**Why we need it**
- Machine builders who fit out small electronics and appliance plants need a table-mounted four-axis SCARA arm for picking, placing and pressing in parts.
- They wire their own tools to it, and their own fitters keep it running.
- Volume: 400 arms a year.

**Performance**
- Reach 800 mm, vertical stroke 200 mm, rated payload 5 kg.
- Steady downward push of 240 N at full reach.
- Swing at least ±115° at the shoulder and ±125° at the elbow; tool turn at least ±180°.
- Single-axis speeds of at least 200°/s, 500°/s, 0.9 m/s and 1,200°/s, in the order shoulder, elbow, lift, tool turn.
- Repeatability ±0.02 mm in the plane.

**What it must fit**
- Machine tables with four M10 holes, 180 mm fore and aft by 200 mm across.
- Grippers that clamp on a round Ø20 h7 end, at least 35 mm long. That end must reach down to table level.
- Guards with a roof 700 mm above the table.
- Our existing control cabinet: 220 V, motors rated 1,550 W in all, with a safe stop circuit.
- Sixteen signal wires and two 6 mm air lines, available at the outer arm.

**Conditions and service**
- Dry indoor air, 5 to 40 °C, two shifts a day.
- ISO 10218-1. A loaded tool must not drop when power fails.
- Two people lift it into place: 30 kg at most.
- Any motor can be changed with hand tools while the arm stays on its machine.

**Cost and supply**
- Build cost €4,500 without cabinet, with tooling spread over two years' output.
- We assemble and test in house, and have sheet metal, milling and turning. Regular suppliers do castings, forgings, extrusions, mouldings, printed parts, gear cutting, heat treatment, coating and circuit boards.

**Design reasoning**

**Where the 800 mm goes**

I start with the split of the reach. Two 400 mm links would work closest to the base, but the elbow has to be the fast joint, and 5 kg at 400 mm has 0.80 kg·m² about it against 0.45 at 300 mm. I take 500 mm inside and 300 mm outside. With the elbow at ±140° the tool then comes no nearer the shoulder than √(500² + 300² + 2·500·300·cos 140°) = 332 mm. I accept that empty circle.

The push sets the moments. 240 N at full reach is 240 × 0.8 = 192 N·m at the shoulder and 240 × 0.3 = 72 N·m at the elbow, before the arm's weight, which opposes it. With the arm straight and 5 kg on the tool, I estimate 8.6 kg·m² about the shoulder and 0.82 about the elbow.

**Two joints without backlash**

One arcminute of play at the shoulder is 0.23 mm at the tool, more than ten times the repeatability asked for. That rules out ordinary planetary gearboxes. Both joints get hat-type strain wave gears with a built-in crossed roller bearing, so that gear and bearing are one bought unit: size 25 at 80:1 and size 20 at 50:1.

The shoulder's 750 W motor gives 2.39 × 80 = 191 N·m steadily before losses, and about three times that in short bursts, so the gear's 178 N·m peak is the limit. That accelerates the straight arm at 178 / 8.6 = 21 rad/s², or 0.17 s to 200°/s. At my top speed of 250°/s the motor turns 3,330 rpm.

The elbow's 400 W motor could stand at the shoulder and drive through a belt, but 500 mm of belt would be a spring inside the position loop. I put it on the outer arm. Its 1.2 kg at 500 mm adds only 0.3 kg·m² at the shoulder. As the motor rides with the output, it turns 51 times for each turn of the elbow: 5,100 rpm at 600°/s.

Neither joint falls when power goes, so neither has a brake. That saves cost, but the arms can coast after a stop. Before release the cabinet must therefore brake both motors whenever their power is cut or fails, by shorting their windings through resistors that keep the torque within the gears' peaks.

**One shaft that lifts and turns**

A separate screw beside a splined shaft would need a carriage and more height. A ball screw spline does both on one Ø20 shaft, and both motors stand still on the arm. The price is that the lift motor must follow every turn of the tool.

The lift's 200 W motor drives the screw nut through a 36:54 belt. With 20 mm lead, 0.64 × 1.5 × 2π / 0.02 = 302 N before losses, and 1.1 m/s needs 4,950 rpm. The tool turn needs 12:1. In one stage a 16-tooth pinion would want 192 teeth, a pulley 183 mm across on an arm about 100 mm wide. I use two stages, 28:84 and 16:64. The first takes the same 435 mm belt as the lift.

Both nuts need a brake, because with only the screw nut held the shaft could screw itself down. The lift's 1.3 N·m brake holds about 610 N. The roll brake is limited to 0.64 N·m: through the first stage and on the 7.64 mm pitch radius of the pinion it puts 250 N into the second belt, which I rate at 300 N.

**Base, arm and tray**

The shoulder motor stands shaft up inside the base. It is 107 mm long and hangs under an adapter in a space 119 mm high, with 2 mm left above the floor; that sets the base's 145 mm. A casting would need a pattern, and a block milled hollow wastes most of its metal. The section is constant from front to back, so I extrude it in 6063, saw it to 212 mm, machine the seats and close the ends with laser-cut panels. This is the choice that the cost target decides most clearly.

The inner arm carries both gear seats and is milled from 6061 plate, 54 mm high. At 400 a year a casting would still need its seats, threads and lid face machined. Pockets from below leave 8 mm walls, an 8 mm skin and four ribs in a zigzag. A 3 mm lid, bonded to walls and ribs and screwed to the ribs and solid ends, closes the box. I estimate 100 kN·m/rad in torsion. With the elbow at 90°, 5 kg puts 14.7 N·m into the arm and lowers the tool 0.04 mm by twist; the full push moves it 0.22 mm.

The outer arm is a milled tray under an injection-moulded ABS cover. A mould of, say, €24,000 adds €30 an arm over 800 arms, and gives tower, window and screw wells without trimming. The lift motor stands on an extruded hat section, whose two walls conduct 200 × 754×10⁻⁶ / 0.067 = 2.3 W/K to the tray, less after the joints. That helps over two shifts at 40 °C.

**What happens in a runaway**

At top speed the shoulder carries ½ × 8.6 × 4.36² = 82 J and the elbow 45 J. Rubber would need more travel than I have, so the head of a large screw in the moving link crushes a nylon buffer against a steel block, 1° past the working range. I estimate 7 and 6 mm of crush, and 20 and 12.5 kN at the peak. The shoulder's block stands on the base with its own dowels, so the push on the block goes into the roof and does not twist the gear's flange. Buffers are renewed after such a crash. The lift has polyurethane bumpers 2 mm past either end of its stroke.

**Cables over the top**

The motor hubs fill the middle of both gears, so the leads cannot pass there. One conduit arches from the base to above the elbow. Motor, encoder, user, supply and earth leads and two air tubes fill 46% of its 24 mm fittings. A board in the base backs up the absolute encoders from a lithium cell that is changed from outside. The rear panel draws back 120 mm with every lead connected.

**Building and reaching it**

The shoulder gear, motor and inner arm are built as one unit and lowered into the base. The outer arm is completed on the bench, except for its cover, then joined at the elbow from below. The elbow's wave generator follows, through a Ø51.2 hole in the inner arm. With it off, and the cover and bracket removed, the elbow motor lifts out while the outer arm stays on.

**Check against the brief**

- Reach and stroke: met, 800 and 200 mm. Payload of 5 kg: to be tested at speed.
- Push of 240 N: to be tested. It needs 80% efficiency from motor to shaft. The shoulder bearing's estimated 258 N·m covers 192. A steady upward pull, where weight adds, is limited to about 210 N.
- Swing and turn: met, ±130°, ±140° and ±360°.
- Speeds: designed for 250°/s, 600°/s, 1.1 m/s and 1,500°/s, each axis alone; to be tested.
- Repeatability: to be tested.
- Table holes: met, four of Ø11 for M10 at 180 × 200 mm. Tool end: met for clamping, Ø20 and 41 mm free, reaching 46 mm below table level; two shallow spline grooves and a 1 mm flat interrupt the round.
- Guard roof: not shown. The conduit's crown stands near 635 mm at rest, but with the shoulder at 130° the conduit's ends come from 616 to √(500² + 116² + 2·500·116·cos 130°) = 435 mm apart in plan, which pushes the crown up. Its height there must be worked out before release, and the conduit shortened or guided to stay below 700 mm; then to be tested in motion.
- Cabinet: met for power, 750 + 400 + 200 + 200 = 1,550 W at 220 V. Whether its drives can brake the shoulder and elbow motors without power must still be checked.
- Wires and air: met, sixteen and two.
- Temperature and two-shift duty: to be tested.
- ISO 10218-1: missed so far, as the shoulder and elbow can coast after a stop. The resistors that brake them, and what switches these in when power fails, have still to be worked out; stops and stopping distances are then to be tested. Power failure: both brakes exceed the load on paper, the lift's with 610 N against about 55 N for tool and shaft, the roll's with 0.64 × 12 = 7.7 N·m against about 0.2; to be tested.
- Mass: met, 26.5 kg against 30; the taller base called for below adds about 0.5 kg.
- Motor changes: missed at the shoulder. Its flange screws are reached through the base's floor, so the base must come off the table. The other three motors meet it. Before release the base must grow from 145 to 180 mm, so that the shoulder motor with its hub, 150 mm high, comes down and out at the front, and the conduit must be shortened and end 35 mm deeper in the cover, so that its crown comes no nearer the guard roof. That leaves 61 mm instead of 96 between the conduit's seat and the elbow motor, and how the leads and air tubes turn in it has still to be worked out. The tool end then still reaches 11 mm below the table. The model still has the 145 mm base and the longer conduit, and lacks the cabinet's braking resistors for the shoulder and elbow motors.
- Build cost: not costed. Parts, assembly and tooling spread over 800 arms must be totalled against €4,500 before release. The extruded base, the shared belt and the two joints without brakes serve it.

design.py (build123d, millimetres) builds the pieces and their assembly, and ends with product, the parts list, where each made piece names the folder of its shop programs. Its other words: bodies: what moves as one, the first standing still; joins: how the copies of a body hold; joints: a tree, each at 0 in the pose drawn; flexible: thin and springy; stops: copies that meet at the end of a range; couples: gears, screws, belts and cables; cables: drawn only; order: each copy with the way it comes from, and how far; show: about six seconds of the product at work; stands: false if it is held, hung or bolted down; mounted: what a wall, door or bench holds; carries: the load of its use; yearly: how many are made in a year; spec: the ratings, loads, sizes and flows of such a product; drives: what moves each axis; tools: tool points with their payload; unit: two parts of one bought reducer or screw. Part 1 of 4:

FILE: design.py
"""Four-axis SCARA robot: 800 mm reach, 200 mm stroke, 5 kg rated payload."""

import math
from functools import cache
from typing import NamedTuple

from build123d import *


UP, DOWN = (0, 0, 1), (0, 0, -1)
ON = (Align.CENTER, Align.CENTER, Align.MIN)
UNDER = (Align.CENTER, Align.CENTER, Align.MAX)
PITCH = {3: 0.5, 4: 0.7, 5: 0.8, 6: 1, 10: 1.5, 16: 2} | {8: 1, 14: 1, 17: 1, 20: 1, 28: 1, 32: 1.5}  # screws, and the fine threads of fittings
CLEAR = {3: 3.4, 4: 4.5, 5: 5.5, 6: 6.6, 10: 11}
SINK = {3: 6.72, 4: 8.96, 5: 11.2}  # ISO 10642 heads
CAP = {3: 5.5, 4: 7, 5: 8.5, 6: 10, 10: 16, 16: 24}  # ISO 4762 heads
FIT = 0.02  # off a spigot's diameter
PRESS = 0.04  # on a pressed seat's diameter
LEAD = 0.5  # lead-in chamfer


class Holes(NamedTuple):
    """Like holes, given by their mouths. A blind thread is drilled three pitches deeper."""
    kind: str  # "drill", "tap" or "ream"
    size: float
    places: list
    depth: float
    way: tuple = DOWN
    through: bool = False
    bore: tuple = None  # counterbore: diameter, depth
    sink: float = 0  # countersink diameter
    relief: tuple = None  # between a counterbore and its thread: diameter, depth

    @property
    def core(self):
        return round(self.size - PITCH[self.size], 1)

    @property
    def drilled(self):
        return self.depth if self.through else self.depth + {"tap": 3 * PITCH.get(self.size, 0), "ream": 1, "drill": 0}[self.kind]


def polar(r, angle, z=0, x=0):
    return (x + r * math.cos(math.radians(angle)), r * math.sin(math.radians(angle)), z)


def circle(d, count, z=0, start=0, x=0):
    return [polar(d / 2, start + 360 * k / count, z, x) for k in range(count)]


def pairs(xs, y, z=0):
    return [(x, side * y, z) for x in xs for side in (-1, 1)]


# ---- Axes and heights above the table
INNER_L, OUTER_L = 500, 300
SHOULDER_RANGE, ELBOW_RANGE, ROLL_RANGE, STROKE = 130, 140, 360, 200
OVERTRAVEL, LIFT_OVERTRAVEL = 1, 2  # degrees and mm from the end of a range to its buffer
BASE_H, RING_TOP = 145, 153
ARM_Z, ARM_H = 161, 54
TRAY_Z, TRAY_SIDE, TRAY_H = 222, 40, 43
DECK = TRAY_Z + TRAY_H
COVER_Z, ROOF, TOWER_TOP = TRAY_Z + TRAY_SIDE, 460, 490
SHAFT_Z, SHAFT_L, SHAFT_D, SHAFT_BORE, SHAFT_LEAD = 120, 408, 20, 14, 20


# ---- Servo motors, shaft along +z from the flange face
class Motor(NamedTuple):
    square: float
    length: float
    spigot: float
    circle: float
    screw: float
    shaft: float
    shaft_l: float
    key: float
    key_l: float
    brake: float = 0  # N m
    coil: float = 0  # W

    def bolts(self, z=0, x=0):
        return circle(self.circle, 4, z, 45, x)

    @property
    def keyway(self):  # DIN 6885, from the axis to the hub's groove floor
        return self.shaft / 2 + self.key / 2 - 0.2


SERVO_750 = Motor(80, 107, 70, 90, 6, 19, 35, 6, 25)
SERVO_400 = Motor(60, 92, 50, 70, 5, 14, 30, 5, 20)
SERVO_200 = Motor(60, 100, 50, 70, 5, 14, 30, 5, 20, brake=1.3, coil=7)  # the shaft stays up only if both nuts are held
ROLL_SERVO = SERVO_200._replace(brake=0.64, coil=6)  # through 12:1 it puts 250 N at most into the second belt, which bears 300
MOTOR_FLANGE, SPIGOT_H, SHOULDER_H, KEY_Z, ENCODER_H = 7, 3, 4, 7, 20
PLUG, PLUG_Y = (12, 11, 14), 7  # plug housings on the -x side


# ---- Hat-type strain wave gears with crossed roller bearing, z = 0 at the circular spline's face
class Gear(NamedTuple):
    outer: float
    spline: float
    length: float
    spline_h: float
    cup: float
    race: float
    outer_circle: float
    inner_circle: float
    screw: float
    hub: float
    hub_circle: float
    wave_z: float
    o_rings: tuple
    ratio: int

    @property
    def ring_z(self):
        return self.spline_h + 0.5

    def outer_bolts(self, z, x=0):
        return circle(self.outer_circle, 12, z, 15, x)

    def inner_bolts(self, z, x=0):
        return circle(self.inner_circle, 16, z, 0, x)


GEAR_25 = Gear(110, 85, 37, 14, 63.5, 92, 102, 77, 4, 30, 38, 3, (66, 91), 80)
GEAR_20 = Gear(90, 70, 33.5, 12, 51, 76, 84, 62, 3, 24, 31, 2, (53, 74), 50)
HAT_T, WAVE_H, CORD, CORD_GROOVE, SEAL_H = 3.2, 8, 1.5, (2, 1.15), 7
SHOULDER_SEAL, ELBOW_SEAL = 42, 35  # DIN 3760 seats
SHOULDER_GEAR_Z, ELBOW_GEAR_Z = 144, 206.5

# ---- Base: a length of hollow extrusion, closed by two panels
BASE_REAR, BASE_FRONT, BASE_W, BASE_R = -138, 74, 175, 12
FOOT_W, FOOT_H, FOOT_R, RELIEF_W, RELIEF_H = 225, 14, 3, 152, 4
BASE_SIDE, BASE_ROOF, BASE_FLOOR, BASE_INSIDE_R = 11, 13, 9, 8
BASE_BORE, CONDUIT_X, CONDUIT_THREAD = 116, -116, 32
BASE_MID, MOUNT_L, MOUNT_W = (BASE_REAR + BASE_FRONT) / 2, 180, 200
FLANGE_Z, FLANGE_CIRCLE, DOWEL = BASE_H - BASE_ROOF, 127, 4
PANEL_T, PANEL_INSET = 2, 0.5
PANEL_SCREWS, PANEL_TOP = [(y, z) for y in (-82, 82) for z in (9, 70, 131)] + [(0, 9)], 139
FRONT_SCREWS = PANEL_SCREWS + [(0, PANEL_TOP)]
REAR_SCREWS = PANEL_SCREWS + [(-30, PANEL_TOP), (30, PANEL_TOP)]  # on either side of the conduit
FLANGE_SCREWS = (12, 15)  # count and first angle


def flange_bolts(z):
    return circle(FLANGE_CIRCLE, FLANGE_SCREWS[0], z, FLANGE_SCREWS[1])


BASE_MOUNT = Holes("drill", CLEAR[10], pairs((BASE_MID - MOUNT_L / 2, BASE_MID + MOUNT_L / 2), MOUNT_W / 2), FOOT_H, UP, True)
BASE_LOCATE = Holes("ream", 6, pairs((BASE_MID,), MOUNT_W / 2), 8, UP)  # for dowels in the table
BASE_ACCESS = Holes("drill", 11, flange_bolts(RELIEF_H), BASE_FLOOR, UP, True)
BASE_FLANGE = Holes("drill", CLEAR[5], flange_bolts(BASE_H), BASE_ROOF, DOWN, True)
BASE_DOWEL = Holes("ream", DOWEL, [polar(FLANGE_CIRCLE / 2, 90, BASE_H)], 6)
BASE_CONDUIT = Holes("tap", CONDUIT_THREAD, [(CONDUIT_X, 0, BASE_H)], BASE_ROOF, DOWN, True)
BASE_EARTH = Holes("tap", 4, [(CONDUIT_X, 0, RELIEF_H)], BASE_FLOOR, UP, True)  # reached through the conduit's hole
BASE_FRONT_TAPS = Holes("tap", 4, [(BASE_FRONT, y, z) for y, z in FRONT_SCREWS], 7.5, (-1, 0, 0))
BASE_REAR_TAPS = Holes("tap", 4, [(BASE_REAR, y, z) for y, z in REAR_SCREWS], 7.5, (1, 0, 0))
FRONT_HOLES, REAR_HOLES = (Holes("drill", CLEAR[4], [(y, z, PANEL_T) for y, z in screws], PANEL_T, DOWN, True)
                           for screws in (FRONT_SCREWS, REAR_SCREWS))


# ---- Rear panel, as seen from behind
class Shell(NamedTuple):
    """Lengths of a D-sub shell to IEC 60807: nose, rear shell, panel cut-out, and the spacing of its screws."""
    nose: float
    rear: float
    cut_out: float
    screws: float


POWER_AT, POWER_THREAD, POWER_FLAT = (-42, 62), 28, 13  # a flat on the thread keeps the socket from turning
ENCODER_AT, USER_AT = (38, 44), (38, 24)
SHELL_A, SHELL_B = Shell(25, 27.5, 28.8, 33.3), Shell(39, 41.3, 42.5, 47)
D_NOSE_H, D_REAR_H, D_CUT_OUT_H, D_SLANT, D_R, D_SCREW = 8.4, 10.7, 11.4, 10, 2, 3.1
D_FLANGE, D_SHELL, D_BODY, JACK_H, JACK_STUD = 1, 6, 11, 5, 6
AIR_AT, AIR_THREAD, AIR_FLATS, AIR_TUBE = [(-60, 26), (-36, 26)], 14, 17, 6
EARTH_AT, LOCK_T = [(-6, z) for z in (26, 42, 58)], 0.5  # a stud for each earth wire: base, supply, outer arm
CELL_D, CELL_L = 14.5, 50.5  # IEC 60086, size AA
CELL_AT, CELL_THREAD, CELL_FLAT, CELL_CAP_THREAD = (-44, 112), 20, 9.5, 17  # the cell is changed from outside, under a screw cap
CELL_FLANGE, CELL_CAP_DEPTH, CELL_FLOOR, CELL_TAG, CELL_TAG_L = 8, 6, 2.5, 5, 5
SERVICE = 120  # the panel draws back so far with every lead connected
BATTERY_AT, BATTERY_BOARD = (40, 88), (56, 50)
BOARD_T, BOARD_EDGE, STANDOFF_D, STANDOFF_L = 1.6, 4, 4.2, 8
BATTERY_PLUGS = {"cabinet": (0, -19), "shoulder": (-13, -7), "elbow": (13, -7), "lift": (-13, 4), "roll": (13, 4), "cell": (-12, 19)}

# ---- Shoulder flanges: half sections as (radius, z[, chamfer or -fillet])
RING_R, COVE_R, FLANGE_BORE, ADAPTER_R, ADAPTER_T, ADAPTER_CIRCLE = 70, 3.4, 64, 57, 10, 102
FLANGE_H, FLANGE_SEAT, FLANGE_SPIGOT = RING_TOP - FLANGE_Z, SHOULDER_GEAR_Z - FLANGE_Z, BASE_BORE - 0.12
FLANGE_SECTION = [(FLANGE_BORE / 2, 0, 1), (FLANGE_SPIGOT / 2, 0, 1), (FLANGE_SPIGOT / 2, BASE_ROOF), (RING_R + 3.5, BASE_ROOF),
                  (RING_R + 3.5, BASE_ROOF + 0.6), (RING_R, BASE_ROOF + 0.6, -COVE_R), (RING_R, FLANGE_H, LEAD), (GEAR_25.spline / 2, FLANGE_H, LEAD),
                  (GEAR_25.spline / 2, FLANGE_SEAT), (FLANGE_BORE / 2, FLANGE_SEAT)]
FLANGE_GEAR = Holes("drill", CLEAR[4], GEAR_25.inner_bolts(0), FLANGE_SEAT, UP, True, (7.5, 4.5))
FLANGE_ADAPTER = Holes("tap", 5, circle(ADAPTER_CIRCLE, 4, 0, 25), 11.5, UP)
FLANGE_BASE = Holes("tap", 5, flange_bolts(BASE_ROOF), FLANGE_H - BASE_ROOF, UP, True)
FLANGE_DOWEL = Holes("ream", DOWEL, [polar(FLANGE_CIRCLE / 2, 90, BASE_ROOF)], FLANGE_H - BASE_ROOF, UP, True)
ADAPTER_Z, ADAPTER_H, SPIGOT_SEAT = FLANGE_Z - ADAPTER_T, 17, SPIGOT_H + 0.5
ADAPTER_RING, ADAPTER_GROOVE_Z, ADAPTER_GROOVE_R = 61, 13, FLANGE_BORE / 2 - CORD_GROOVE[1]  # O-ring that keeps the grease out of the base
ADAPTER_SECTION = [(SERVO_750.spigot / 2, 0, LEAD), (ADAPTER_R, 0, LEAD), (ADAPTER_R, ADAPTER_T, LEAD), ((FLANGE_BORE - FIT) / 2, ADAPTER_T),
                   ((FLANGE_BORE - FIT) / 2, ADAPTER_H, LEAD), (SHOULDER_SEAL / 2, ADAPTER_H, LEAD), (SHOULDER_SEAL / 2, ADAPTER_H - SEAL_H),
                   (18, ADAPTER_H - SEAL_H), (18, SPIGOT_SEAT), (SERVO_750.spigot / 2, SPIGOT_SEAT)]
ADAPTER_MOTOR = Holes("tap", SERVO_750.screw, SERVO_750.bolts(), ADAPTER_T, UP, True)
ADAPTER_FLANGE = Holes("drill", CLEAR[5], FLANGE_ADAPTER.places, ADAPTER_T, UP, True)

# ---- Elbow adapter, z from the motor's face: it carries the seal, and lifts out with motor and hub once the wave generator is off
ELBOW_ADAPTER_D, ELBOW_ADAPTER_H, ELBOW_ADAPTER_BORE, ELBOW_ADAPTER_RING, ELBOW_GROOVE_Z = 58, 12, 30, 55, 7
ELBOW_GROOVE_R = ELBOW_ADAPTER_D / 2 - CORD_GROOVE[1]
ELBOW_ADAPTER_SECTION = [(SERVO_400.spigot / 2, 0, LEAD), ((ELBOW_ADAPTER_D - FIT) / 2, 0, LEAD),
                         ((ELBOW_ADAPTER_D - FIT) / 2, ELBOW_ADAPTER_H, LEAD), (ELBOW_ADAPTER_BORE / 2, ELBOW_ADAPTER_H, 0.3),
                         (ELBOW_ADAPTER_BORE / 2, SPIGOT_SEAT + SEAL_H), (ELBOW_SEAL / 2, SPIGOT_SEAT + SEAL_H),
                         (ELBOW_SEAL / 2, SPIGOT_SEAT, LEAD), (SERVO_400.spigot / 2, SPIGOT_SEAT)]

# ---- Wave generator hubs, z from the motor's face; retaining compound seals their keyways
HUB_FLANGE, WASHER_T, DRAW = 4, 3, 0.3  # DRAW: the hub stands this far past the shaft's end
SHOULDER_WAVE = SHOULDER_GEAR_Z + GEAR_25.wave_z - ADAPTER_Z
ELBOW_WAVE = DECK - ELBOW_GEAR_Z - GEAR_20.wave_z - WAVE_H


def hub_outside(gear, wave, end):
    r, rim = (gear.hub - FIT) / 2, gear.hub_circle / 2 + 4
    return [(r, SHOULDER_H, 1), (r, wave - HUB_FLANGE), (rim, wave - HUB_FLANGE, LEAD), (rim, wave, LEAD), (r, wave), (r, end, LEAD)]


SHOULDER_HUB_END, ELBOW_HUB_END, ELBOW_HUB_STEP, ELBOW_HUB_BORE = SERVO_750.shaft_l + DRAW, ELBOW_WAVE + WAVE_H, SERVO_400.shaft_l + DRAW, 20
SHOULDER_HUB_SECTION = [(SERVO_750.shaft / 2, SHOULDER_H, LEAD), *hub_outside(GEAR_25, SHOULDER_WAVE, SHOULDER_HUB_END),
                        (SERVO_750.shaft / 2, SHOULDER_HUB_END, LEAD)]
ELBOW_HUB_SECTION = [(SERVO_400.shaft / 2, SHOULDER_H, LEAD), *hub_outside(GEAR_20, ELBOW_WAVE, ELBOW_HUB_END),
                     (ELBOW_HUB_BORE / 2, ELBOW_HUB_END, LEAD),
                     (ELBOW_HUB_BORE / 2, ELBOW_HUB_STEP), (SERVO_400.shaft / 2, ELBOW_HUB_STEP)]
SHOULDER_HUB_TAPS = Holes("tap", 3, circle(GEAR_25.hub_circle, 4, SHOULDER_WAVE, 45), HUB_FLANGE, DOWN, True)
ELBOW_HUB_TAPS = Holes("tap", 3, circle(GEAR_20.hub_circle, 4, ELBOW_WAVE, 45), HUB_FLANGE, DOWN, True)
SHOULDER_WASHER, END_WASHER = 27, 19


def ring_section(bore, outside, height, edge=0.3):
    return [(bore / 2, 0, edge), (outside / 2, 0, edge), (outside / 2, height, edge), (bore / 2, height, edge)]


SHOULDER_WASHER_SECTION, END_WASHER_SECTION = (ring_section(CLEAR[5], d, WASHER_T) for d in (SHOULDER_WASHER, END_WASHER))


# ---- Joint stops: the head of a large screw, sunk in the moving link, crushes a nylon buffer against a steel block
# At top speed with 5 kg the shoulder carries 82 J and the elbow 45 J. Their buffers take this in 7 and 6 mm, at 20 and 12.5 kN at most.
# The gears' bearings then carry 29 of their 36 kN and 17 of their 22 kN, and no seat yields. The buffer is renewed after such a crash.
PIN_L, PIN_GAP, STOP_GAP, STOP_PLAY = 25, 0.5, 1, 0.03  # STOP_GAP: between a block and the link that passes over it
PIN_RELIEF, RUN_OUT = {10: 10.5, 16: 17}, 3  # ISO 273 fine; an ISO 4762 thread ends up to three pitches short of its head
BUFFER_LEAN, BUFFER_PLAY = 11, 0.05  # a buffer lies along the chord of the screw's path
LUG_D, LUG_NECK, LUG_X, LUG_R = 6, 4.2, 4.5, 1.6  # the lug that holds a buffer in its block


class Stop(NamedTuple):
    pin: float  # radius of the screw's path
    screw: int
    buffer: tuple  # length to the floor of its cup, width
    front: float  # the block's two ends along x
    back: float
    gap: float  # between the two links
    swing: float

    @property
    def height(self):
        return self.gap - STOP_GAP

    @property
    def cup(self):
        return CAP[self.screw] / 2 + BUFFER_PLAY

    @property
    def ends(self):
        """The middles of the block's two faces, with +x along the buffer."""
        meets = self.swing + OVERTRAVEL
        return [Location(polar(self.pin, side * meets), side * (meets + BUFFER_LEAN - 90)) * Pos(-self.cup - self.buffer[0], 0) for side in (-1, 1)]

    def face(self, x):
        """The block's half width, where its face passes x."""
        middle = self.ends[1].position
        return middle.Y + (x - middle.X) * math.tan(math.radians(self.swing + OVERTRAVEL + BUFFER_LEAN))

    @property
    def pin_seat(self):
        """The head, a plain one without knurl, sits in a close counterbore, which takes the blow with the thread. A relief lets it seat."""
        sunk = self.screw + PIN_GAP - self.gap
        return Holes("tap", self.screw, [(self.pin, 0, 0)], sunk + PIN_L + 3, UP, bore=(CAP[self.screw] + 0.1, sunk),
                     relief=(PIN_RELIEF[self.screw], RUN_OUT * PITCH[self.screw]))


SHOULDER_STOP = Stop(72, 16, (26, 20), -61, -93, ARM_Z - RING_TOP, SHOULDER_RANGE)
ELBOW_STOP = Stop(57, 10, (16, 14), -47, -67, TRAY_Z - ARM_Z - ARM_H, ELBOW_RANGE)

# The shoulder's block stands on the base and reaches over the ring; two dowels pass its blow to the roof and not to the flange
STOP_LEDGE, STOP_FOOT_X, STOP_CHEEK_X = RING_TOP - BASE_H, -74.5, -80.5
SHOULDER_STOP_H, STOP_RELIEF = STOP_LEDGE + SHOULDER_STOP.height, STOP_LEDGE + 0.3
STOP_DOWEL, DOWEL_M6, STOP_DOWEL_SEAT = 10, 0.01, 9.98  # the dowels are m6, and are pressed into holes from an undersize reamer
STOP_DOWEL_L = BASE_ROOF + SHOULDER_STOP_H
SHOULDER_STOP_HOLES = Holes("drill", CLEAR[6], pairs((-82,), 8, SHOULDER_STOP_H), SHOULDER_STOP_H, DOWN, True, (11, 6.5))
SHOULDER_STOP_DOWELS = Holes("ream", STOP_DOWEL, pairs((-85,), 22), SHOULDER_STOP_H, UP, True)
BASE_STOP = Holes("tap", 6, [(x, y, BASE_H) for x, y, _ in SHOULDER_STOP_HOLES.places], BASE_ROOF, DOWN, True)
BASE_STOP_DOWELS = Holes("ream", STOP_DOWEL_SEAT, [(x, y, BASE_H) for x, y, _ in SHOULDER_STOP_DOWELS.places], BASE_ROOF, DOWN, True)

# The elbow's block is let into the inner arm, and the pocket's walls take its blow
ELBOW_STOP_SUNK, ELBOW_STOP_R, ELBOW_STOP_SCREW = 8, 3.5, -56
ELBOW_STOP_H = ELBOW_STOP_SUNK + ELBOW_STOP.height
ELBOW_STOP_HOLES = Holes("drill", CLEAR[5], [(ELBOW_STOP_SCREW, 0, ELBOW_STOP_H)], ELBOW_STOP_H, DOWN, True, sink=SINK[5])

# ---- Zero marks; each need only tell one motor turn from the next, and the encoder gives the rest
# Shoulder: a notch in the arm's heel stands over a line on the stop. Elbow: the zero sensor.
# Roll: the flat on the shaft faces +y. Lift: a 49 mm gauge fits between the lower collar and the tray.
ZERO_NOTCH, ZERO_LINE, ZERO_LINE_L = 1.5, 0.4, 11  # depths of the two Vs, and the line's length
TOOL_FLAT = (1, 10, 15)  # depth, distance from the shaft's end, length; it also clocks the tool

# ---- Inner arm, z = 0 at its underside
ARM_ROOT_R, ARM_TIP_R, ARM_EDGE = 60, 50, 1
ARM_GEAR_SEAT, ARM_ELBOW_SEAT = SHOULDER_GEAR_Z + GEAR_25.length - ARM_Z, ELBOW_GEAR_Z - ARM_Z
ARM_GEAR_BORE = GEAR_25.outer + 0.1  # milled; the motor is centred on the gear's other side
ARM_HAT_RELIEF = (88, 2)  # diameter, depth
# The elbow's wave generator, 50.6 over its oval, comes up through the arm into the flexspline's open end; a cap keeps the grease in
ELBOW_PASS, ELBOW_CAP_D = 51.2, 52
ARM_WALL, ARM_SKIN, ARM_POCKET_R = 8, 8, 11
# Ribs run in a zigzag from wall to wall, and the lid is bonded to both: the arm has 100 kN m/rad in torsion
ARM_BAY, ARM_RIBS, ARM_RIB_T = (101, 417), 4, 8
LID_T, LID_PLAY, LID_EDGE, LID_LAP, LID_R, LID_SCREW_Y = 3, 0.3, 3, 12, 10.5, 34
ELBOW_WELL_D, ELBOW_WELL_H, ELBOW_LID_D, ELBOW_LID_CIRCLE = 72, 33, 92, 81


def arm_side(x):
    return ARM_ROOT_R - (ARM_ROOT_R - ARM_TIP_R) * x / INNER_L


def on_rib(k, part):
    """A point on the middle line of a rib, so far along it."""
    ends = [ARM_BAY[0] + (ARM_BAY[1] - ARM_BAY[0]) * n / ARM_RIBS for n in (k, k + 1)]
    a, b = (Vector(x, (-1) ** n * (arm_side(x) - ARM_WALL / 2)) for n, x in enumerate(ends, k))
    return tuple(a + (b - a) * part)[:2]


ARM_GEAR = Holes("tap", 4, GEAR_25.outer_bolts(ARM_GEAR_SEAT), 9, UP)
ARM_PIN = SHOULDER_STOP.pin_seat
ARM_LID_TAPS = Holes("tap", 3, pairs((ARM_BAY[0] - LID_LAP / 2, ARM_BAY[1] + LID_LAP / 2), LID_SCREW_Y, LID_T)
                     + [(*on_rib(k, part), LID_T) for k in range(ARM_RIBS) for part in (0.2, 0.8)], 6.5, UP)
ARM_ELBOW_LID = Holes("tap", 3, circle(ELBOW_LID_CIRCLE, 4, LID_T, 45, INNER_L), 6.5, UP)
ARM_ELBOW_GEAR = Holes("drill", CLEAR[3], GEAR_20.inner_bolts(ARM_ELBOW_SEAT, INNER_L), ARM_ELBOW_SEAT - ELBOW_WELL_H, DOWN, True)
ARM_STOP = Holes("tap", 5, [(INNER_L + ELBOW_STOP_SCREW, 0, ARM_H - ELBOW_STOP_SUNK)], 13)
ARM_LID_HOLES = Holes("drill", CLEAR[3], [(x, -y, z) for x, y, z in ARM_LID_TAPS.places], LID_T, DOWN, True, sink=SINK[3])  # it lies turned over
ELBOW_LID_HOLES = Holes("drill", CLEAR[3], circle(ELBOW_LID_CIRCLE, 4, LID_T, 45), LID_T, DOWN, True, sink=SINK[3])

# ---- Belt drives, 3GT
BELT_PITCH, PITCH_LINE, BELT_BACK = 3, 0.38, 1.26
TOOTH_H, TOOTH_TIP, TOOTH_FLANK, TOOTH_ROOT = 1.14, 0.85, 1.52, 0.25  # the 3GT tooth: its height and its three radii
GROOVE_PLAY, RIM_STOCK = 0.01, 1  # a pulley's groove is the tooth with this play; its blank is turned so much over the rim


class Pulley(NamedTuple):
    teeth: int
    width: float

    @property
    def pitch_r(self):
        return self.teeth * BELT_PITCH / (2 * math.pi)

    @property
    def r(self):
        return round(self.pitch_r - PITCH_LINE, 2)

    @property
    def blank(self):
        return round(self.r + RIM_STOCK, 1)


class Belt(NamedTuple):
    small: Pulley
    large: Pulley
    length: int
    width: float

    @property
    def centres(self):
        step, c = self.large.pitch_r - self.small.pitch_r, self.length / 3
        for _ in range(20):
            lean = math.asin(step / c)
            c = (self.length - math.pi * (self.large.pitch_r + self.small.pitch_r) - 2 * lean * step) / (2 * math.cos(lean))
        return round(c, 2)

    @property
    def ratio(self):
        return self.large.teeth / self.small.teeth


LIFT_BELT = Belt(Pulley(36, 12), Pulley(54, 12), 435, 10)
FIRST_BELT = Belt(Pulley(28, 12), Pulley(84, 12), 435, 10)
SECOND_BELT = Belt(Pulley(16, 17), Pulley(64, 17), 297, 15)
IDLER_X = OUTER_L - SECOND_BELT.centres  # along the outer arm, from the elbow
ROLL_X, LIFT_X = IDLER_X - FIRST_BELT.centres, OUTER_L - LIFT_BELT.centres
FIRST_Z, SECOND_Z, LIFT_Z = 232, 273, 319  # undersides of the teeth

# ---- Ball screw spline 20 x 20: both nuts have a 48 body and a 64 flange
NUT_BODY, NUT_FLANGE, NUT_FLANGE_H, NUT_RING_H, NUT_CIRCLE = 48, 64, 6, 15, 56
SPLINE_SEAT_Z, SCREW_SEAT_Z = 259, 310  # undersides of the flanges


class Nut(NamedTuple):
    barrel: float
    seat: float
    length: float
    top: float  # above the flange's underside
    circle: float


SPLINE_NUT, SCREW_NUT = Nut(35, 36, 59, 18, 30), Nut(39, 39.5, 45, 17, 31)
GROOVE_R, GROOVE_DEPTH, SPLINE_R = 1.8, 1.1, 1.5
COLLAR_D, COLLAR_H, COLLAR_SLIT, COLLAR_SCREW_R, COLLAR_SEAT, COLLAR_NOTCH = 40, 10, 1.5, 14.5, 4, 8
LOWER_COLLAR_Z = 163
CIRCLIP_T, CIRCLIP_GROOVE = 1.2, (19, 1.3)  # DIN 471, 20: one behind each collar; it bears 11 kN in the hardened shaft
COLLAR_SECTION = ring_section(SHAFT_D, COLLAR_D, COLLAR_H, LEAD)
COLLAR_TAP = Holes("tap", 4, [(COLLAR_SLIT / 2, COLLAR_SCREW_R, COLLAR_H / 2)], 16, (1, 0, 0), True)  # on the far side
COLLAR_CLEAR = Holes("drill", CLEAR[4], [(-COLLAR_D / 2, COLLAR_SCREW_R, COLLAR_H / 2)], COLLAR_D / 2, (1, 0, 0), True)
# Bumpers of 80 Shore A: a run at top speed with 5 kg ends in 5 kN at most. Neither turns with the screw nut, so neither can lock it:
# the lower one turns with the shaft, and the upper one lies on a fixed cap over the screw pulley
BUMPER_D, BUMPER_BORE, BUMPER_T, UPPER_BUMPER_T, BUMPER_SEAT = 35, 21, 9, 12, (35.2, 4)
NUT_CAP_ROOM, NUT_CAP_ROOF = LIFT_Z + LIFT_BELT.large.width + 1 - SCREW_SEAT_Z, 7
NUT_CAP_H = NUT_CAP_ROOM + NUT_CAP_ROOF
LOWER_BUMPER_Z = SPLINE_SEAT_Z + SPLINE_NUT.top - SPLINE_NUT.length - BUMPER_T
UPPER_BUMPER_Z = SCREW_SEAT_Z + NUT_CAP_H - BUMPER_SEAT[1]
TOP_STOP = LOWER_BUMPER_Z - LOWER_COLLAR_Z - COLLAR_H
BOTTOM_STOP = TOP_STOP - STROKE - 2 * LIFT_OVERTRAVEL
UPPER_COLLAR_Z = UPPER_BUMPER_Z + UPPER_BUMPER_T - BOTTOM_STOP

# ---- Pulleys, as turned
PLATE_T, STAND_H, GUIDE_H, GUIDE_T = 6, 75, 2.5, 1.2
ROLL_FACE, LIFT_FACE = DECK + PLATE_T, DECK + STAND_H  # heights of the motors' faces
ROLL_TEETH, LIFT_TEETH = ROLL_FACE - FIRST_Z - FIRST_BELT.small.width, LIFT_FACE - LIFT_Z - LIFT_BELT.small.width
ROLL_SEAT, LIFT_SEAT, IDLER_D, LIFT_PULLEY_END = 23, 29, 12, 33


def toothed_outside(pulley, seat, z):
    """The rim between the two seats of its guide flanges."""
    r, top = (seat + PRESS) / 2, z + pulley.width
    return [(r - 0.2, z - GUIDE_H - 0.5), (r, z - GUIDE_H), (r, z), (pulley.blank, z), (pulley.blank, top), (r, top), (r, top + GUIDE_H, 0.3)]


def guide_section(pulley, seat):
    rim, boss = round(pulley.r + 3), seat / 2 + 2
    return [(seat / 2, 0, LEAD), (rim, 0, 0.4), (rim, GUIDE_T), (boss, GUIDE_T), (boss, GUIDE_H), (seat / 2, GUIDE_H)]


def nut_pulley_section(pulley, nut, recess, cup=None):
    """A seat for the nut below, and perhaps a cup (diameter, depth) above."""
    bore, top = SHAFT_D / 2 + 0.3, pulley.width
    above = [(cup[0] / 2, top, 0.3), (cup[0] / 2, top - cup[1]), (bore, top - cup[1])] if cup else [(bore, top)]
    return [(nut.seat / 2, 0, LEAD), (pulley.blank, 0), (pulley.blank, top), *above, (bore, recess), (nut.seat / 2, recess)]


MOTOR_BORE = SERVO_200.shaft / 2
ROLL_PULLEY_END = ROLL_TEETH + FIRST_BELT.small.width + GUIDE_H
ROLL_PULLEY_SECTION = [(MOTOR_BORE, SHOULDER_H, LEAD), ((ROLL_SEAT + PRESS) / 2 - 0.2, SHOULDER_H, LEAD),
                       *toothed_outside(FIRST_BELT.small, ROLL_SEAT, ROLL_TEETH), (MOTOR_BORE, ROLL_PULLEY_END, LEAD)]
LIFT_HUB_R, LIFT_HUB_Z = (LIFT_SEAT + PRESS) / 2 - 0.2, LIFT_TEETH + LIFT_BELT.small.width + GUIDE_H
LIFT_PULLEY_SECTION = [(MOTOR_BORE, SHOULDER_H, LEAD), (LIFT_HUB_R, SHOULDER_H, LEAD), *toothed_outside(LIFT_BELT.small, LIFT_SEAT, LIFT_TEETH)[:-1],
                       (LIFT_HUB_R + 0.2, LIFT_HUB_Z), (LIFT_HUB_R, LIFT_HUB_Z + 0.5), (LIFT_HUB_R, LIFT_PULLEY_END, LEAD),
                       (MOTOR_BORE, LIFT_PULLEY_END, LEAD)]
ROLL_PULLEY_SET = Holes("tap", 4, [(0, ROLL_SEAT / 2, 14)], ROLL_SEAT / 2 - MOTOR_BORE + 1, (0, -1, 0), True)
LIFT_PULLEY_SET = Holes("tap", 4, [(0, LIFT_SEAT / 2, 27)], LIFT_SEAT / 2 - MOTOR_BORE + 1, (0, -1, 0), True)
ROLL_GUIDE_SECTION = guide_section(FIRST_BELT.small, ROLL_SEAT)
LIFT_GUIDE_SECTION = guide_section(LIFT_BELT.small, LIFT_SEAT)
IDLER_GUIDE_SECTION = guide_section(SECOND_BELT.small, IDLER_D)
SPLINE_RECESS, SCREW_RECESS = SPLINE_SEAT_Z + SPLINE_NUT.top - SECOND_Z, SCREW_SEAT_Z + SCREW_NUT.top - LIFT_Z
SPLINE_CUP = (41, 9)  # the screw nut's lower end runs in it
SPLINE_WEB = SECOND_BELT.large.width - SPLINE_CUP[1]
SPLINE_PULLEY_SECTION = nut_pulley_section(SECOND_BELT.large, SPLINE_NUT, SPLINE_RECESS, SPLINE_CUP)
SCREW_PULLEY_SECTION = nut_pulley_section(LIFT_BELT.large, SCREW_NUT, SCREW_RECESS)
SPLINE_PULLEY_HOLES = Holes("drill", CLEAR[4], circle(SPLINE_NUT.circle, 4, SPLINE_WEB, 45), SPLINE_WEB - SPLINE_RECESS, DOWN, True,
                            sink=SINK[4])
SCREW_PULLEY_HOLES = Holes("drill", CLEAR[4], circle(SCREW_NUT.circle, 4, LIFT_BELT.large.width, 45), LIFT_BELT.large.width - SCREW_RECESS, DOWN,
                           True, sink=SINK[4])

# ---- Idler: a pinion shaft in two 6001 bearings, the large pulley keyed to its lower end
BEARING_D, BEARING_H, BEARING_RACE, SPACER_H = 28, 8, 17.1, 7
HOLDER_TOP = SECOND_Z - GUIDE_H
HOLDER_SEAT = HOLDER_TOP - 2 * BEARING_H - SPACER_H
IDLER_WEB, IDLER_KEY, IDLER_KEY_L, IDLER_KEYWAY = 4, 4, 8, IDLER_D / 2 + 1.8
IDLER_HUB_H, IDLER_Z = HOLDER_SEAT - FIRST_Z, FIRST_Z + IDLER_WEB + DRAW
IDLER_KEY_Z = 0.8
IDLER_PULLEY_SECTION = [(IDLER_D / 2, IDLER_WEB, LEAD), (33, IDLER_WEB), (33, 0, LEAD), (FIRST_BELT.large.blank, 0),
                        (FIRST_BELT.large.blank, FIRST_BELT.large.width),
                        (8.5, FIRST_BELT.large.width), (8.5, IDLER_HUB_H), (IDLER_D / 2, IDLER_HUB_H, 0.3)]
IDLER_PULLEY_HOLES = Holes("drill", 14, circle(44, 6, FIRST_BELT.large.width, 30), FIRST_BELT.large.width - IDLER_WEB, DOWN, True)
IDLER_TEETH = SECOND_Z - IDLER_Z
IDLER_L = IDLER_TEETH + SECOND_BELT.small.width + GUIDE_H
IDLER_SECTION = [(0, 0), (IDLER_D / 2, 0, LEAD), (IDLER_D / 2, IDLER_TEETH - GUIDE_H), ((IDLER_D + PRESS) / 2, IDLER_TEETH - GUIDE_H + 0.5),
                 *toothed_outside(SECOND_BELT.small, IDLER_D, IDLER_TEETH)[2:], (0, IDLER_L)]
IDLER_TAP = Holes("tap", 5, [(0, 0, 0)], 9, UP)
INNER_SPACER_SECTION, OUTER_SPACER_SECTION = ring_section(IDLER_D + 0.1, 16, SPACER_H), ring_section(24, BEARING_D - 0.1, SPACER_H)
HOLDER_T, HOLDER_L, HOLDER_W, HOLDER_WAIST, HOLDER_BAR, HOLDER_BOSS, HOLDER_LIP = HOLDER_TOP - DECK, 66, 93.5, 46, 13, 42, 2
HOLDER_SLOTS, HOLDER_TRAVEL = pairs((-26.5,), 43) + pairs((26.5,), 42), 3
HOLDER_TAPS = Holes("tap", 4, pairs((0,), 17.5, HOLDER_T), 8.5)

# ---- Motor plates, which slide in their slots to tension the belts
PLATE_TRAVEL, PLATE_R = 4, 4
ROLL_PLATE, ROLL_SLOTS = (64, 98), pairs((-22, 22), 41)
PLATE_MOTOR = Holes("tap", SERVO_200.screw, SERVO_200.bolts(PLATE_T), PLATE_T, DOWN, True)
# The lift plate is a hat section that stands over the belt; its two walls lead the motor's heat to the tray, about 1.3 W/K with both joints
STAND_L, STAND_W, STAND_INSIDE, STAND_WALL, STAND_TOP, LIFT_SLOTS = 58, 94, 56, 6.5, 8, pairs((-19, 19), 41)
STAND_MOTOR = Holes("tap", SERVO_200.screw, SERVO_200.bolts(STAND_H), STAND_TOP, DOWN, True)

# ---- Nut housing, z = 0 at its foot
HOUSING_D, HOUSING_BORE, HOUSING_ROOF, HOUSING_CIRCLE, HOUSING_WINDOW = 88, 69, 12, 78.5, (59, 36)
HOUSING_H = SCREW_SEAT_Z - SPLINE_SEAT_Z
HOUSING_SECTION = [(HOUSING_BORE / 2, 0, LEAD), ((HOUSING_D - FIT) / 2, 0, LEAD), ((HOUSING_D - FIT) / 2, HOUSING_H, 1),
                   (NUT_BODY / 2, HOUSING_H, LEAD),
                   (NUT_BODY / 2, HOUSING_H - HOUSING_ROOF), (HOUSING_BORE / 2, HOUSING_H - HOUSING_ROOF)]
HOUSING_ANGLES, HOUSING_DOWEL_ANGLE = (-120, -60, 0, 60, 120), 90
HOUSING_FOOT = Holes("tap", 4, [polar(HOUSING_CIRCLE / 2, a) for a in HOUSING_ANGLES], 9.5, UP)
HOUSING_DOWEL = Holes("ream", DOWEL, [polar(HOUSING_CIRCLE / 2, HOUSING_DOWEL_ANGLE)], 6, UP)
HOUSING_NUT = Holes("tap", 4, circle(NUT_CIRCLE, 6, HOUSING_H, 30), HOUSING_ROOF, DOWN, True)
HOUSING_CAP = Holes("tap", 4, circle(HOUSING_CIRCLE, 3, HOUSING_H), 10.5)

# ---- Nut cap, z = 0 on the housing: the nut's flange centres it, and it takes the blow of the upper collar past the nut
NUT_CAP_D, NUT_CAP_FOOT, NUT_CAP_BORE, NUT_CAP_PILOT, NUT_CAP_WINDOW = 68, 16, 59, (NUT_FLANGE + 0.1, 9), 55
NUT_CAP_SECTION = [(NUT_CAP_PILOT[0] / 2, 0, LEAD), (HOUSING_D / 2, 0, LEAD), (HOUSING_D / 2, NUT_CAP_FOOT, LEAD), (NUT_CAP_D / 2, NUT_CAP_FOOT),
                   (NUT_CAP_D / 2, NUT_CAP_H, 1), (BUMPER_SEAT[0] / 2, NUT_CAP_H, LEAD), (BUMPER_SEAT[0] / 2, NUT_CAP_H - BUMPER_SEAT[1]),
                   (BUMPER_BORE / 2, NUT_CAP_H - BUMPER_SEAT[1]), (BUMPER_BORE / 2, NUT_CAP_ROOM), (NUT_CAP_BORE / 2, NUT_CAP_ROOM),
                   (NUT_CAP_BORE / 2, NUT_CAP_PILOT[1]), (NUT_CAP_PILOT[0] / 2, NUT_CAP_PILOT[1])]
NUT_CAP_HOLES = Holes("drill", CLEAR[4], [(x, y, 0) for x, y, _ in HOUSING_CAP.places], NUT_CAP_FOOT, UP, True)

# ---- Bracket over the elbow motor, and the panel that it carries
LEG_T, LEG_R, LEG_L, LEG_X, LEG_Y, LEG_FLANGE, LEG_TAB, LEG_SCREW = 3, 3, 58, 15, 47, 16, 12, 10.5
COVER_WALL, TOP_T = 3, 4
TOP_Z = ROOF - COVER_WALL - TOP_T
LEG_H, LEG_TAB_X = TOP_Z - DECK, (LEG_L - LEG_TAB) / 2
LEG_FOOT = Holes("drill", CLEAR[4], [(x, -LEG_SCREW, LEG_T) for x in (-11, 11)], LEG_T, DOWN, True)
LEG_TAPS = Holes("tap", 3, [(x, -LEG_SCREW, LEG_H) for x in (-LEG_TAB_X, LEG_TAB_X)], LEG_T, DOWN, True)
IO_BOARD, IO_Z, LEG_EARTH_Z = (50, 62), 143, 102  # heights on the leg
IO_PLUGS = {"supply": (0, 15), "release": (17, 18), "lift": (17, 8), "tool": (17, -3), "roll": (17, -14), "sensor": (-14, 4)}
TOP_R, TOP_END, TOP_AIR, TOP_USER_X = 46, 112, pairs((45,), 13), 72
BUTTON_X, BUTTON_THREAD, BUTTON_PITCH, BUTTON_L, BUTTON_LUGS = 94, 12, 0.75, 18, 2.5  # brake release, below the roof's level
TOP_LEGS = Holes("drill", CLEAR[3], pairs((LEG_X - LEG_TAB_X, LEG_X + LEG_TAB_X), LEG_Y - LEG_SCREW, TOP_T), TOP_T, DOWN, True, sink=SINK[3])
TOP_JACKS = Holes("tap", 3, pairs((TOP_USER_X,), SHELL_A.screws / 2, TOP_T), TOP_T, DOWN, True)
TOP_COVER = Holes("tap", 4, pairs((-22, 92), 31, TOP_T), TOP_T, DOWN, True)


def board_holes(size):
    return pairs((BOARD_EDGE - size[0] / 2, size[0] / 2 - BOARD_EDGE), size[1] / 2 - BOARD_EDGE)


LEG_STANDOFFS = Holes("drill", STANDOFF_D, [(x, 0, IO_Z + y) for x, y, _ in board_holes(IO_BOARD)], LEG_T, (0, -1, 0), True)
LEG_EARTH = Holes("drill", 4, [(0, 0, LEG_EARTH_Z)], LEG_T, (0, -1, 0), True)

# ---- Sensor block behind the elbow, in the tray's coordinates; its sensor finds the edges of the elbow stop
TRAY_REAR_R, TRAY_NOSE_R, TRAY_FLAT = 55, 50, -53
BLOCK_REAR, BLOCK_W, BLOCK_H, BLOCK_STEP, BLOCK_CHANNEL = -70, 28, 50, -55.7, (9, 22, 48, 12)  # channel: width, from, to, depth
SENSOR_X, SENSOR_THREAD, SENSOR_L, BLOCK_SCREW, BLOCK_EDGE = -61, 8, 26, (9, 35.5), 1
BLOCK_HOLES = Holes("drill", CLEAR[3], pairs((BLOCK_REAR,), *BLOCK_SCREW), TRAY_FLAT - BLOCK_REAR, (1, 0, 0), True, (6, 3.5))
BLOCK_SENSOR = Holes("tap", SENSOR_THREAD, [(SENSOR_X, 0, 0)], BLOCK_CHANNEL[1] + 4, UP, True)

# ---- Tray of the outer arm, z = 0 at its underside
TRAY_REBATE, TRAY_FLOOR, TRAY_EDGE, TRAY_POCKET_R = COVER_WALL + 0.3, 5, 0.5, 8.5
TRAY_GEAR_SEAT, TRAY_HAT_RELIEF = ELBOW_GEAR_Z + GEAR_20.length - TRAY_Z, (70, 1.5)
TRAY_HUB_BORE, TRAY_NUT_SEAT, TRAY_NUT_FLOOR, TRAY_NUT_PASS = 52, SPLINE_SEAT_Z - TRAY_Z, 20, 38
TRAY_CHANNEL, TRAY_BAY_R, TRAY_NECK = (65, 200, 66), 43, 44
NOSE_POSTS, NOSE_POST_L = pairs((262,), 34), 150  # they hold the cover's nose down
TRAY_GEAR = Holes("tap", 3, GEAR_20.outer_bolts(TRAY_GEAR_SEAT), 10, UP)
TRAY_PIN = ELBOW_STOP.pin_seat
TRAY_HOUSING = Holes("drill", CLEAR[4], [polar(HOUSING_CIRCLE / 2, a, 0, OUTER_L) for a in HOUSING_ANGLES], TRAY_NUT_SEAT, UP, True, (7.5, 15))
TRAY_DOWEL = Holes("ream", DOWEL, [polar(HOUSING_CIRCLE / 2, HOUSING_DOWEL_ANGLE, TRAY_NUT_SEAT, OUTER_L)], 6)
TRAY_MOTOR = Holes("tap", 5, SERVO_400.bolts(TRAY_H), 10.5)
TRAY_ROLL = Holes("tap", 5, [(ROLL_X + x, y, TRAY_H) for x, y, _ in ROLL_SLOTS], 11.5)
TRAY_LIFT = Holes("tap", 5, [(LIFT_X + x, y, TRAY_H) for x, y, _ in LIFT_SLOTS], 11.5)
TRAY_POSTS = Holes("tap", 4, [(x, y, TRAY_H) for x, y, _ in NOSE_POSTS], 10)
TRAY_HOLDER = Holes("tap", 4, [(IDLER_X + x, y, TRAY_H) for x, y, _ in HOLDER_SLOTS], 11)
TRAY_LEGS = Holes("tap", 4, pairs([LEG_X + x for x, _, _ in LEG_FOOT.places], LEG_Y - LEG_SCREW, TRAY_H), 9)
TRAY_NUT = Holes("tap", 4, circle(NUT_CIRCLE, 6, TRAY_NUT_SEAT, 30, OUTER_L), 11)
TRAY_BLOCK = Holes("tap", 3, pairs((TRAY_FLAT,), *BLOCK_SCREW), 8, (1, 0, 0))

# ---- Cover, z = 0 at its rim
COVER_H, COVER_DRAFT, COVER_EDGE_R = ROOF - COVER_Z, 0.6, 4
BROW_X, BROW_A, BROW_B = 125, 235, 185  # the roof falls to the nose along an ellipse
TOWER_R, TOWER_TAPER, TOWER_EDGE_R, TOWER_BLEND, TOWER_MOUTH = 25, 5, 2, 3, 43
COVER_WINDOW, COVER_NOTCH = (-26, 106, 48, 12), (8, 8)  # window: from, to, width, corner
COVER_HOLES = Holes("drill", 5, [(x, y, COVER_H) for x, y, _ in TOP_COVER.places], COVER_WALL, DOWN, True)
WELL_D, WELL_DRAFT, WELL_R, WELL_FLOOR = 10, 2, 0.8, DECK + NOSE_POST_L + COVER_WALL - COVER_Z  # the nose screws are sunk beside the tower
WELL_HOLES = Holes("drill", 5, [(x, y, WELL_FLOOR) for x, y, _ in NOSE_POSTS], COVER_WALL, DOWN, True)
CONDUIT_D, FITTING_D, FITTING_H, FITTING_BORE, FITTING_SOCKET = 28.5, 38, 33, 24, 20
FITTING_LATCHES, LATCH_W, LATCH_H, LATCH_SLOT, GRIP_Z, GRIP_H, GRIP_RIBS = 3, 12, 12, 1, 15, 14, (39, 53, 67, 81)  # ribs: angles from a latch


# ---- Features that many pieces share
def mouths(holes, sunk=0):
    """Where each hole begins, with -z along it."""
    return [Plane(Vector(p) + Vector(holes.way) * sunk, z_dir=-Vector(holes.way)).location for p in holes.places]


def drill(*sets):
    for holes in sets:
        with Locations(*mouths(holes)):
            Cylinder(holes.size / 2, holes.depth if holes.kind == "tap" else holes.drilled, align=UNDER, mode=Mode.SUBTRACT)
            if holes.kind == "tap" and not holes.through:
                Cylinder(holes.core / 2, holes.drilled, align=UNDER, mode=Mode.SUBTRACT)
            if holes.bore:
                Cylinder(holes.bore[0] / 2, holes.bore[1], align=UNDER, mode=Mode.SUBTRACT)
            if holes.relief:
                Cylinder(holes.relief[0] / 2, holes.bore[1] + holes.relief[1], align=UNDER, mode=Mode.SUBTRACT)
            if holes.sink:
                Cone(0, holes.sink / 2, holes.sink / 2, align=UNDER, mode=Mode.SUBTRACT)


def recess(x, z, d, depth, way, lead=0):
    """A round seat that enters a face at height z, with its lead-in."""
    with Locations(Plane((x, 0, z), z_dir=-Vector(way))):
        Cylinder(d / 2, depth, align=UNDER, mode=Mode.SUBTRACT)
        if lead:
            Cone(d / 2, d / 2 + lead, lead, align=UNDER, mode=Mode.SUBTRACT)


def keyway(width, to, z0, z1):
    with Locations((0, 0, z0)):
        Box(to, width, z1 - z0, align=(Align.MIN, Align.CENTER, Align.MIN), mode=Mode.SUBTRACT)


def cornered(points, plane=Plane.XY):
    """A polygon; a third number at a corner is its chamfer or, if negative, its radius."""
    with BuildSketch() as outline:
        with BuildLine():
            Polyline(*[p[:2] for p in points], close=True)
        make_face()
        for x, y, size in (p for p in points if len(p) == 3):
            corner = outline.vertices().sort_by_distance((x, y, 0))[0]
            if size > 0:
                chamfer(corner, size)
            else:
                fillet(corner, -size)
    return plane * outline.sketch


def turn(points, mode=Mode.ADD):
    revolve(cornered(points, Plane.XZ), Axis.Z, mode=mode)


def turned(points, *sets):
    with BuildPart() as piece:
        turn(points)
        drill(*sets)
    return piece.part


def link_outline(root, tip, length, x=0, z=0):
    """Two rounds and their tangents."""
    lean = 90 - math.degrees(math.asin((root - tip) / length))
    a, b, c, d = polar(root, lean, 0, x), polar(root, -lean, 0, x), polar(tip, -lean, 0, x + length), polar(tip, lean, 0, x + length)
    with BuildSketch(Plane.XY.offset(z)) as outline:
        with BuildLine():
            ThreePointArc(a, (x - root, 0), b)
            Line(b, c)
            ThreePointArc(c, (x + length + tip, 0), d)
            Line(d, a)
        make_face()
    return outline.sketch


def tooth_arcs(r, play=0):
    """A 3GT tooth that points inward from a rim of radius r on +x: root, flank, tip, flank and root, each as (start, end, centre)."""
    tip = Vector(r - TOOTH_H + TOOTH_TIP, 0)
    flank = Vector(r, -math.sqrt((TOOTH_FLANK - TOOTH_TIP) ** 2 - (TOOTH_H - TOOTH_TIP) ** 2))
    reach, sunk = TOOTH_FLANK + play + TOOTH_ROOT, r - TOOTH_ROOT
    swing = math.acos((flank.length ** 2 + sunk ** 2 - reach ** 2) / (2 * flank.length * sunk))
    root = flank.normalized().rotate(Axis.Z, math.degrees(swing)) * sunk
    low, high = (flank + (centre - flank).normalized() * (TOOTH_FLANK + play) for centre in (tip, root))
    half = [(low, high, flank), (high, root * (r / sunk), root)]
    other = [[Vector(p.X, -p.Y) for p in (end, start, centre)] for start, end, centre in reversed(half)]
    return [*other, (other[-1][1], low, tip), *half]

def toothed_face(teeth, round_lands):
    """The face inside a run of teeth, each given as (place, arcs), anticlockwise."""
    def arc(start, end, centre):
        middle = centre + ((start + end) / 2 - centre).normalized() * (start - centre).length
        return Edge.make_three_point_arc(start, middle, end)

    rows = [[[(place * Pos(p)).position for p in points] for points in arcs] for place, arcs in teeth]
    edges = []
    for row, following in zip(rows, rows[1:] + rows[:1]):
        land = row[-1][1], following[0][0]
        edges += [arc(*points) for points in row] + [arc(*land, Vector()) if round_lands else Edge.make_line(*land)]
    return Face(Wire(edges))


def pulley_grooves(pulley, z, phase=0):
    """What is cut from the blank's rim."""
    arcs = tooth_arcs(pulley.r, GROOVE_PLAY)
    rim = toothed_face([(Rot(0, 0, 360 * (k + phase) / pulley.teeth), arcs) for k in range(pulley.teeth)], True)
    with BuildSketch(Plane.XY.offset(z)) as grooves:
        Circle(pulley.blank + 1)
        add(rim, mode=Mode.SUBTRACT)
    return grooves.sketch


def d_shape(length, height):
    """The D of a D-sub, by its overall sizes."""
    long = length / 2 + D_R * (math.tan(math.radians(45 + D_SLANT / 2)) - 1)
    short, half = long - height * math.tan(math.radians(D_SLANT)), height / 2
    return cornered([(-short, -half, -D_R), (short, -half, -D_R), (long, half, -D_R), (-long, half, -D_R)])


def d_screws(shell, z=0):
    return [(side * shell.screws / 2, 0, z) for side in (-1, 1)]


def d_opening(shell):
    with BuildSketch() as opening:
        add(d_shape(shell.cut_out, D_CUT_OUT_H))
        SlotCenterToCenter(shell.screws, D_SCREW)
    return opening.sketch


# ---- Base and shoulder
def base_section(stock=0):
    """Outline and void of the extrusion, as (y, z[, -radius]); stock is for facing the top and the feet."""
    side, foot, relief, inner = BASE_W / 2, FOOT_W / 2, RELIEF_W / 2, BASE_W / 2 - BASE_SIDE
    half = [(relief, RELIEF_H), (relief, -stock), (foot, -stock), (foot, FOOT_H, -0.8), (side, FOOT_H, -FOOT_R), (side, BASE_H, -BASE_R)]
    if stock:
        half += [(side - BASE_R - 0.5, BASE_H), (side - BASE_R - 1, BASE_H + stock)]
    void = [(inner, RELIEF_H + BASE_FLOOR, -BASE_INSIDE_R), (inner, FLANGE_Z, -BASE_INSIDE_R)]
    return [points + [(-y, *rest) for y, *rest in reversed(points)] for points in (half, void)]


def make_base():
    outline, void = base_section()
    rear = Plane.YZ.offset(BASE_REAR)
    with BuildPart() as base:
        extrude(cornered(outline, rear), BASE_FRONT - BASE_REAR, (1, 0, 0))
        extrude(cornered(void, rear), BASE_FRONT - BASE_REAR, (1, 0, 0), mode=Mode.SUBTRACT)
        recess(0, BASE_H, BASE_BORE, BASE_ROOF, DOWN, LEAD)
        drill(BASE_MOUNT, BASE_LOCATE, BASE_ACCESS, BASE_FLANGE, BASE_DOWEL, BASE_CONDUIT, BASE_EARTH, BASE_FRONT_TAPS, BASE_REAR_TAPS,
              BASE_STOP, BASE_STOP_DOWELS)
    return base.part


def panel_outline():
    side, bottom, top, r = BASE_W / 2 - PANEL_INSET, RELIEF_H + PANEL_INSET, BASE_H - PANEL_INSET, BASE_R - PANEL_INSET
    return cornered([(-side, bottom, -1.5), (side, bottom, -1.5), (side, top, -r), (-side, top, -r)])


def make_front_panel():
    with BuildPart() as panel:
        extrude(panel_outline(), PANEL_T, UP)
        drill(FRONT_HOLES)
    return panel.part


REAR_STANDOFFS = Holes("drill", STANDOFF_D, [(BATTERY_AT[0] + x, BATTERY_AT[1] + y, PANEL_T) for x, y, _ in board_holes(BATTERY_BOARD)], PANEL_T,
                       DOWN, True)
REAR_EARTH = Holes("drill", 4, [(*p, PANEL_T) for p in EARTH_AT], PANEL_T, DOWN, True)


def make_rear_panel():
    encoder, user = d_opening(SHELL_B), d_opening(SHELL_A)
    with BuildPart() as panel:
        extrude(panel_outline(), PANEL_T, UP)
        with BuildSketch():
            for (x, y), d, flat in ((POWER_AT, POWER_THREAD, POWER_FLAT), (CELL_AT, CELL_THREAD, CELL_FLAT)):
                with Locations((x, y)):
                    Circle(d / 2 + 0.25)
                with Locations((x, y + flat + 0.15)):
                    Rectangle(d, 2, align=(Align.CENTER, Align.MIN), mode=Mode.SUBTRACT)
            with Locations(*AIR_AT):
                Circle(AIR_THREAD / 2 + 0.25)
            with Locations(ENCODER_AT):
                add(encoder)
            with Locations(USER_AT):
                add(user)
        extrude(amount=PANEL_T, dir=UP, mode=Mode.SUBTRACT)
        drill(REAR_HOLES, REAR_STANDOFFS, REAR_EARTH)
    return panel.part


def make_support_flange():
    return turned(FLANGE_SECTION, FLANGE_GEAR, FLANGE_ADAPTER, FLANGE_BASE, FLANGE_DOWEL)


def o_ring_groove(r, low):
    high, outside = low + CORD_GROOVE[0], r + 2 * CORD
    turn([(r, low), (outside, low), (outside, high), (r, high)], Mode.SUBTRACT)


def make_motor_adapter():
    with BuildPart() as adapter:
        turn(ADAPTER_SECTION)
        o_ring_groove(ADAPTER_GROOVE_R, ADAPTER_GROOVE_Z)
        drill(ADAPTER_MOTOR, ADAPTER_FLANGE)
    return adapter.part


def make_elbow_adapter():
    with BuildPart() as adapter:
        turn(ELBOW_ADAPTER_SECTION)
        o_ring_groove(ELBOW_GROOVE_R, ELBOW_GROOVE_Z)
    return adapter.part


def hub(section, motor, taps):
    with BuildPart() as piece:
        turn(section)
        keyway(motor.key, motor.keyway, SHOULDER_H, motor.shaft_l + DRAW)
        drill(taps)
    return piece.part


def make_shoulder_hub():
    return hub(SHOULDER_HUB_SECTION, SERVO_750, SHOULDER_HUB_TAPS)


def make_elbow_hub():
    return hub(ELBOW_HUB_SECTION, SERVO_400, ELBOW_HUB_TAPS)


def make_shoulder_washer():
    return turned(SHOULDER_WASHER_SECTION)


def make_end_washer():
    return turned(END_WASHER_SECTION)


def buffer_outline(stop, play=0):
    """x = 0 is the block's face, with the lug behind it; the far end is cupped to the screw's head. With play, the lug is its socket."""
    length, width = stop.buffer
    with BuildSketch() as outline:
        Rectangle(length + CAP[stop.screw] / 8, width, align=(Align.MIN, Align.CENTER))
        Rectangle(LUG_X, LUG_NECK + 2 * play, align=(Align.MAX, Align.CENTER))
        with Locations((-LUG_X, 0)):
            Circle(LUG_D / 2 + play)
        fillet([v for v in outline.vertices() if abs(abs(v.Y) - LUG_NECK / 2 - play) < 0.01], LUG_R - play)
        with Locations((length + stop.cup, 0)):
            Circle(stop.cup, mode=Mode.SUBTRACT)
    return outline.sketch


def sockets(stop, z):
    return [Pos(0, 0, z) * end * buffer_outline(stop, BUFFER_PLAY) for end in stop.ends]


def both_sides(half):
    return cornered(half + [(x, -y, *rest) for x, y, *rest in reversed(half)])


def shoulder_stop_outline():
    stop, cheek = SHOULDER_STOP, SHOULDER_STOP.face(STOP_CHEEK_X)
    return both_sides([(stop.front, stop.face(stop.front), -1), (STOP_CHEEK_X, cheek, -1), (stop.back, cheek, -4)])


def elbow_stop_outline():
    return both_sides([(x, ELBOW_STOP.face(x), -ELBOW_STOP_R) for x in (ELBOW_STOP.front, ELBOW_STOP.back)])


def elbow_stop_pocket():
    block = elbow_stop_outline()
    with BuildSketch(Plane.XY.offset(ARM_H)) as pocket:
        with Locations((INNER_L, 0)):
            add(block)
        offset(amount=STOP_PLAY)
    return pocket.sketch


def make_shoulder_stop():
    line = Plane.YZ.offset(SHOULDER_STOP.front)
    with BuildPart() as block:
        extrude(shoulder_stop_outline(), SHOULDER_STOP_H, UP)
        with Locations((STOP_FOOT_X, 0, 0)):  # clear of the ring
            Box(RING_R, RING_R, STOP_RELIEF, align=(Align.MIN, Align.CENTER, Align.MIN), mode=Mode.SUBTRACT)
        for socket in sockets(SHOULDER_STOP, STOP_LEDGE):
            extrude(socket, SHOULDER_STOP.height, UP, mode=Mode.SUBTRACT)
        drill(SHOULDER_STOP_HOLES, SHOULDER_STOP_DOWELS)
        extrude(cornered([(-ZERO_LINE, SHOULDER_STOP_H), (0, SHOULDER_STOP_H - ZERO_LINE), (ZERO_LINE, SHOULDER_STOP_H)], line), ZERO_LINE_L,
                (-1, 0, 0), mode=Mode.SUBTRACT)
    return block.part


def make_elbow_stop():
    with BuildPart() as block:
        extrude(elbow_stop_outline(), ELBOW_STOP_H, UP)
        chamfer(block.edges().group_by(Axis.Z)[0], LEAD)
        for socket in sockets(ELBOW_STOP, ELBOW_STOP_SUNK):
            extrude(socket, ELBOW_STOP.height, UP, mode=Mode.SUBTRACT)
        drill(ELBOW_STOP_HOLES)
    return block.part


def stop_buffer(stop):
    with BuildPart() as buffer:
        extrude(buffer_outline(stop), stop.height, UP)
    return buffer.part


def make_shoulder_buffer():
    return stop_buffer(SHOULDER_STOP)


def make_elbow_buffer():
    return stop_buffer(ELBOW_STOP)


def washer(bore, outside, thickness):
    with BuildPart() as ring:
        Cylinder(outside / 2, thickness, align=ON)
        Cylinder(bore / 2, thickness, align=ON, mode=Mode.SUBTRACT)
    return ring.part


def make_collar_bumper():
    return washer(BUMPER_BORE, BUMPER_D, BUMPER_T)
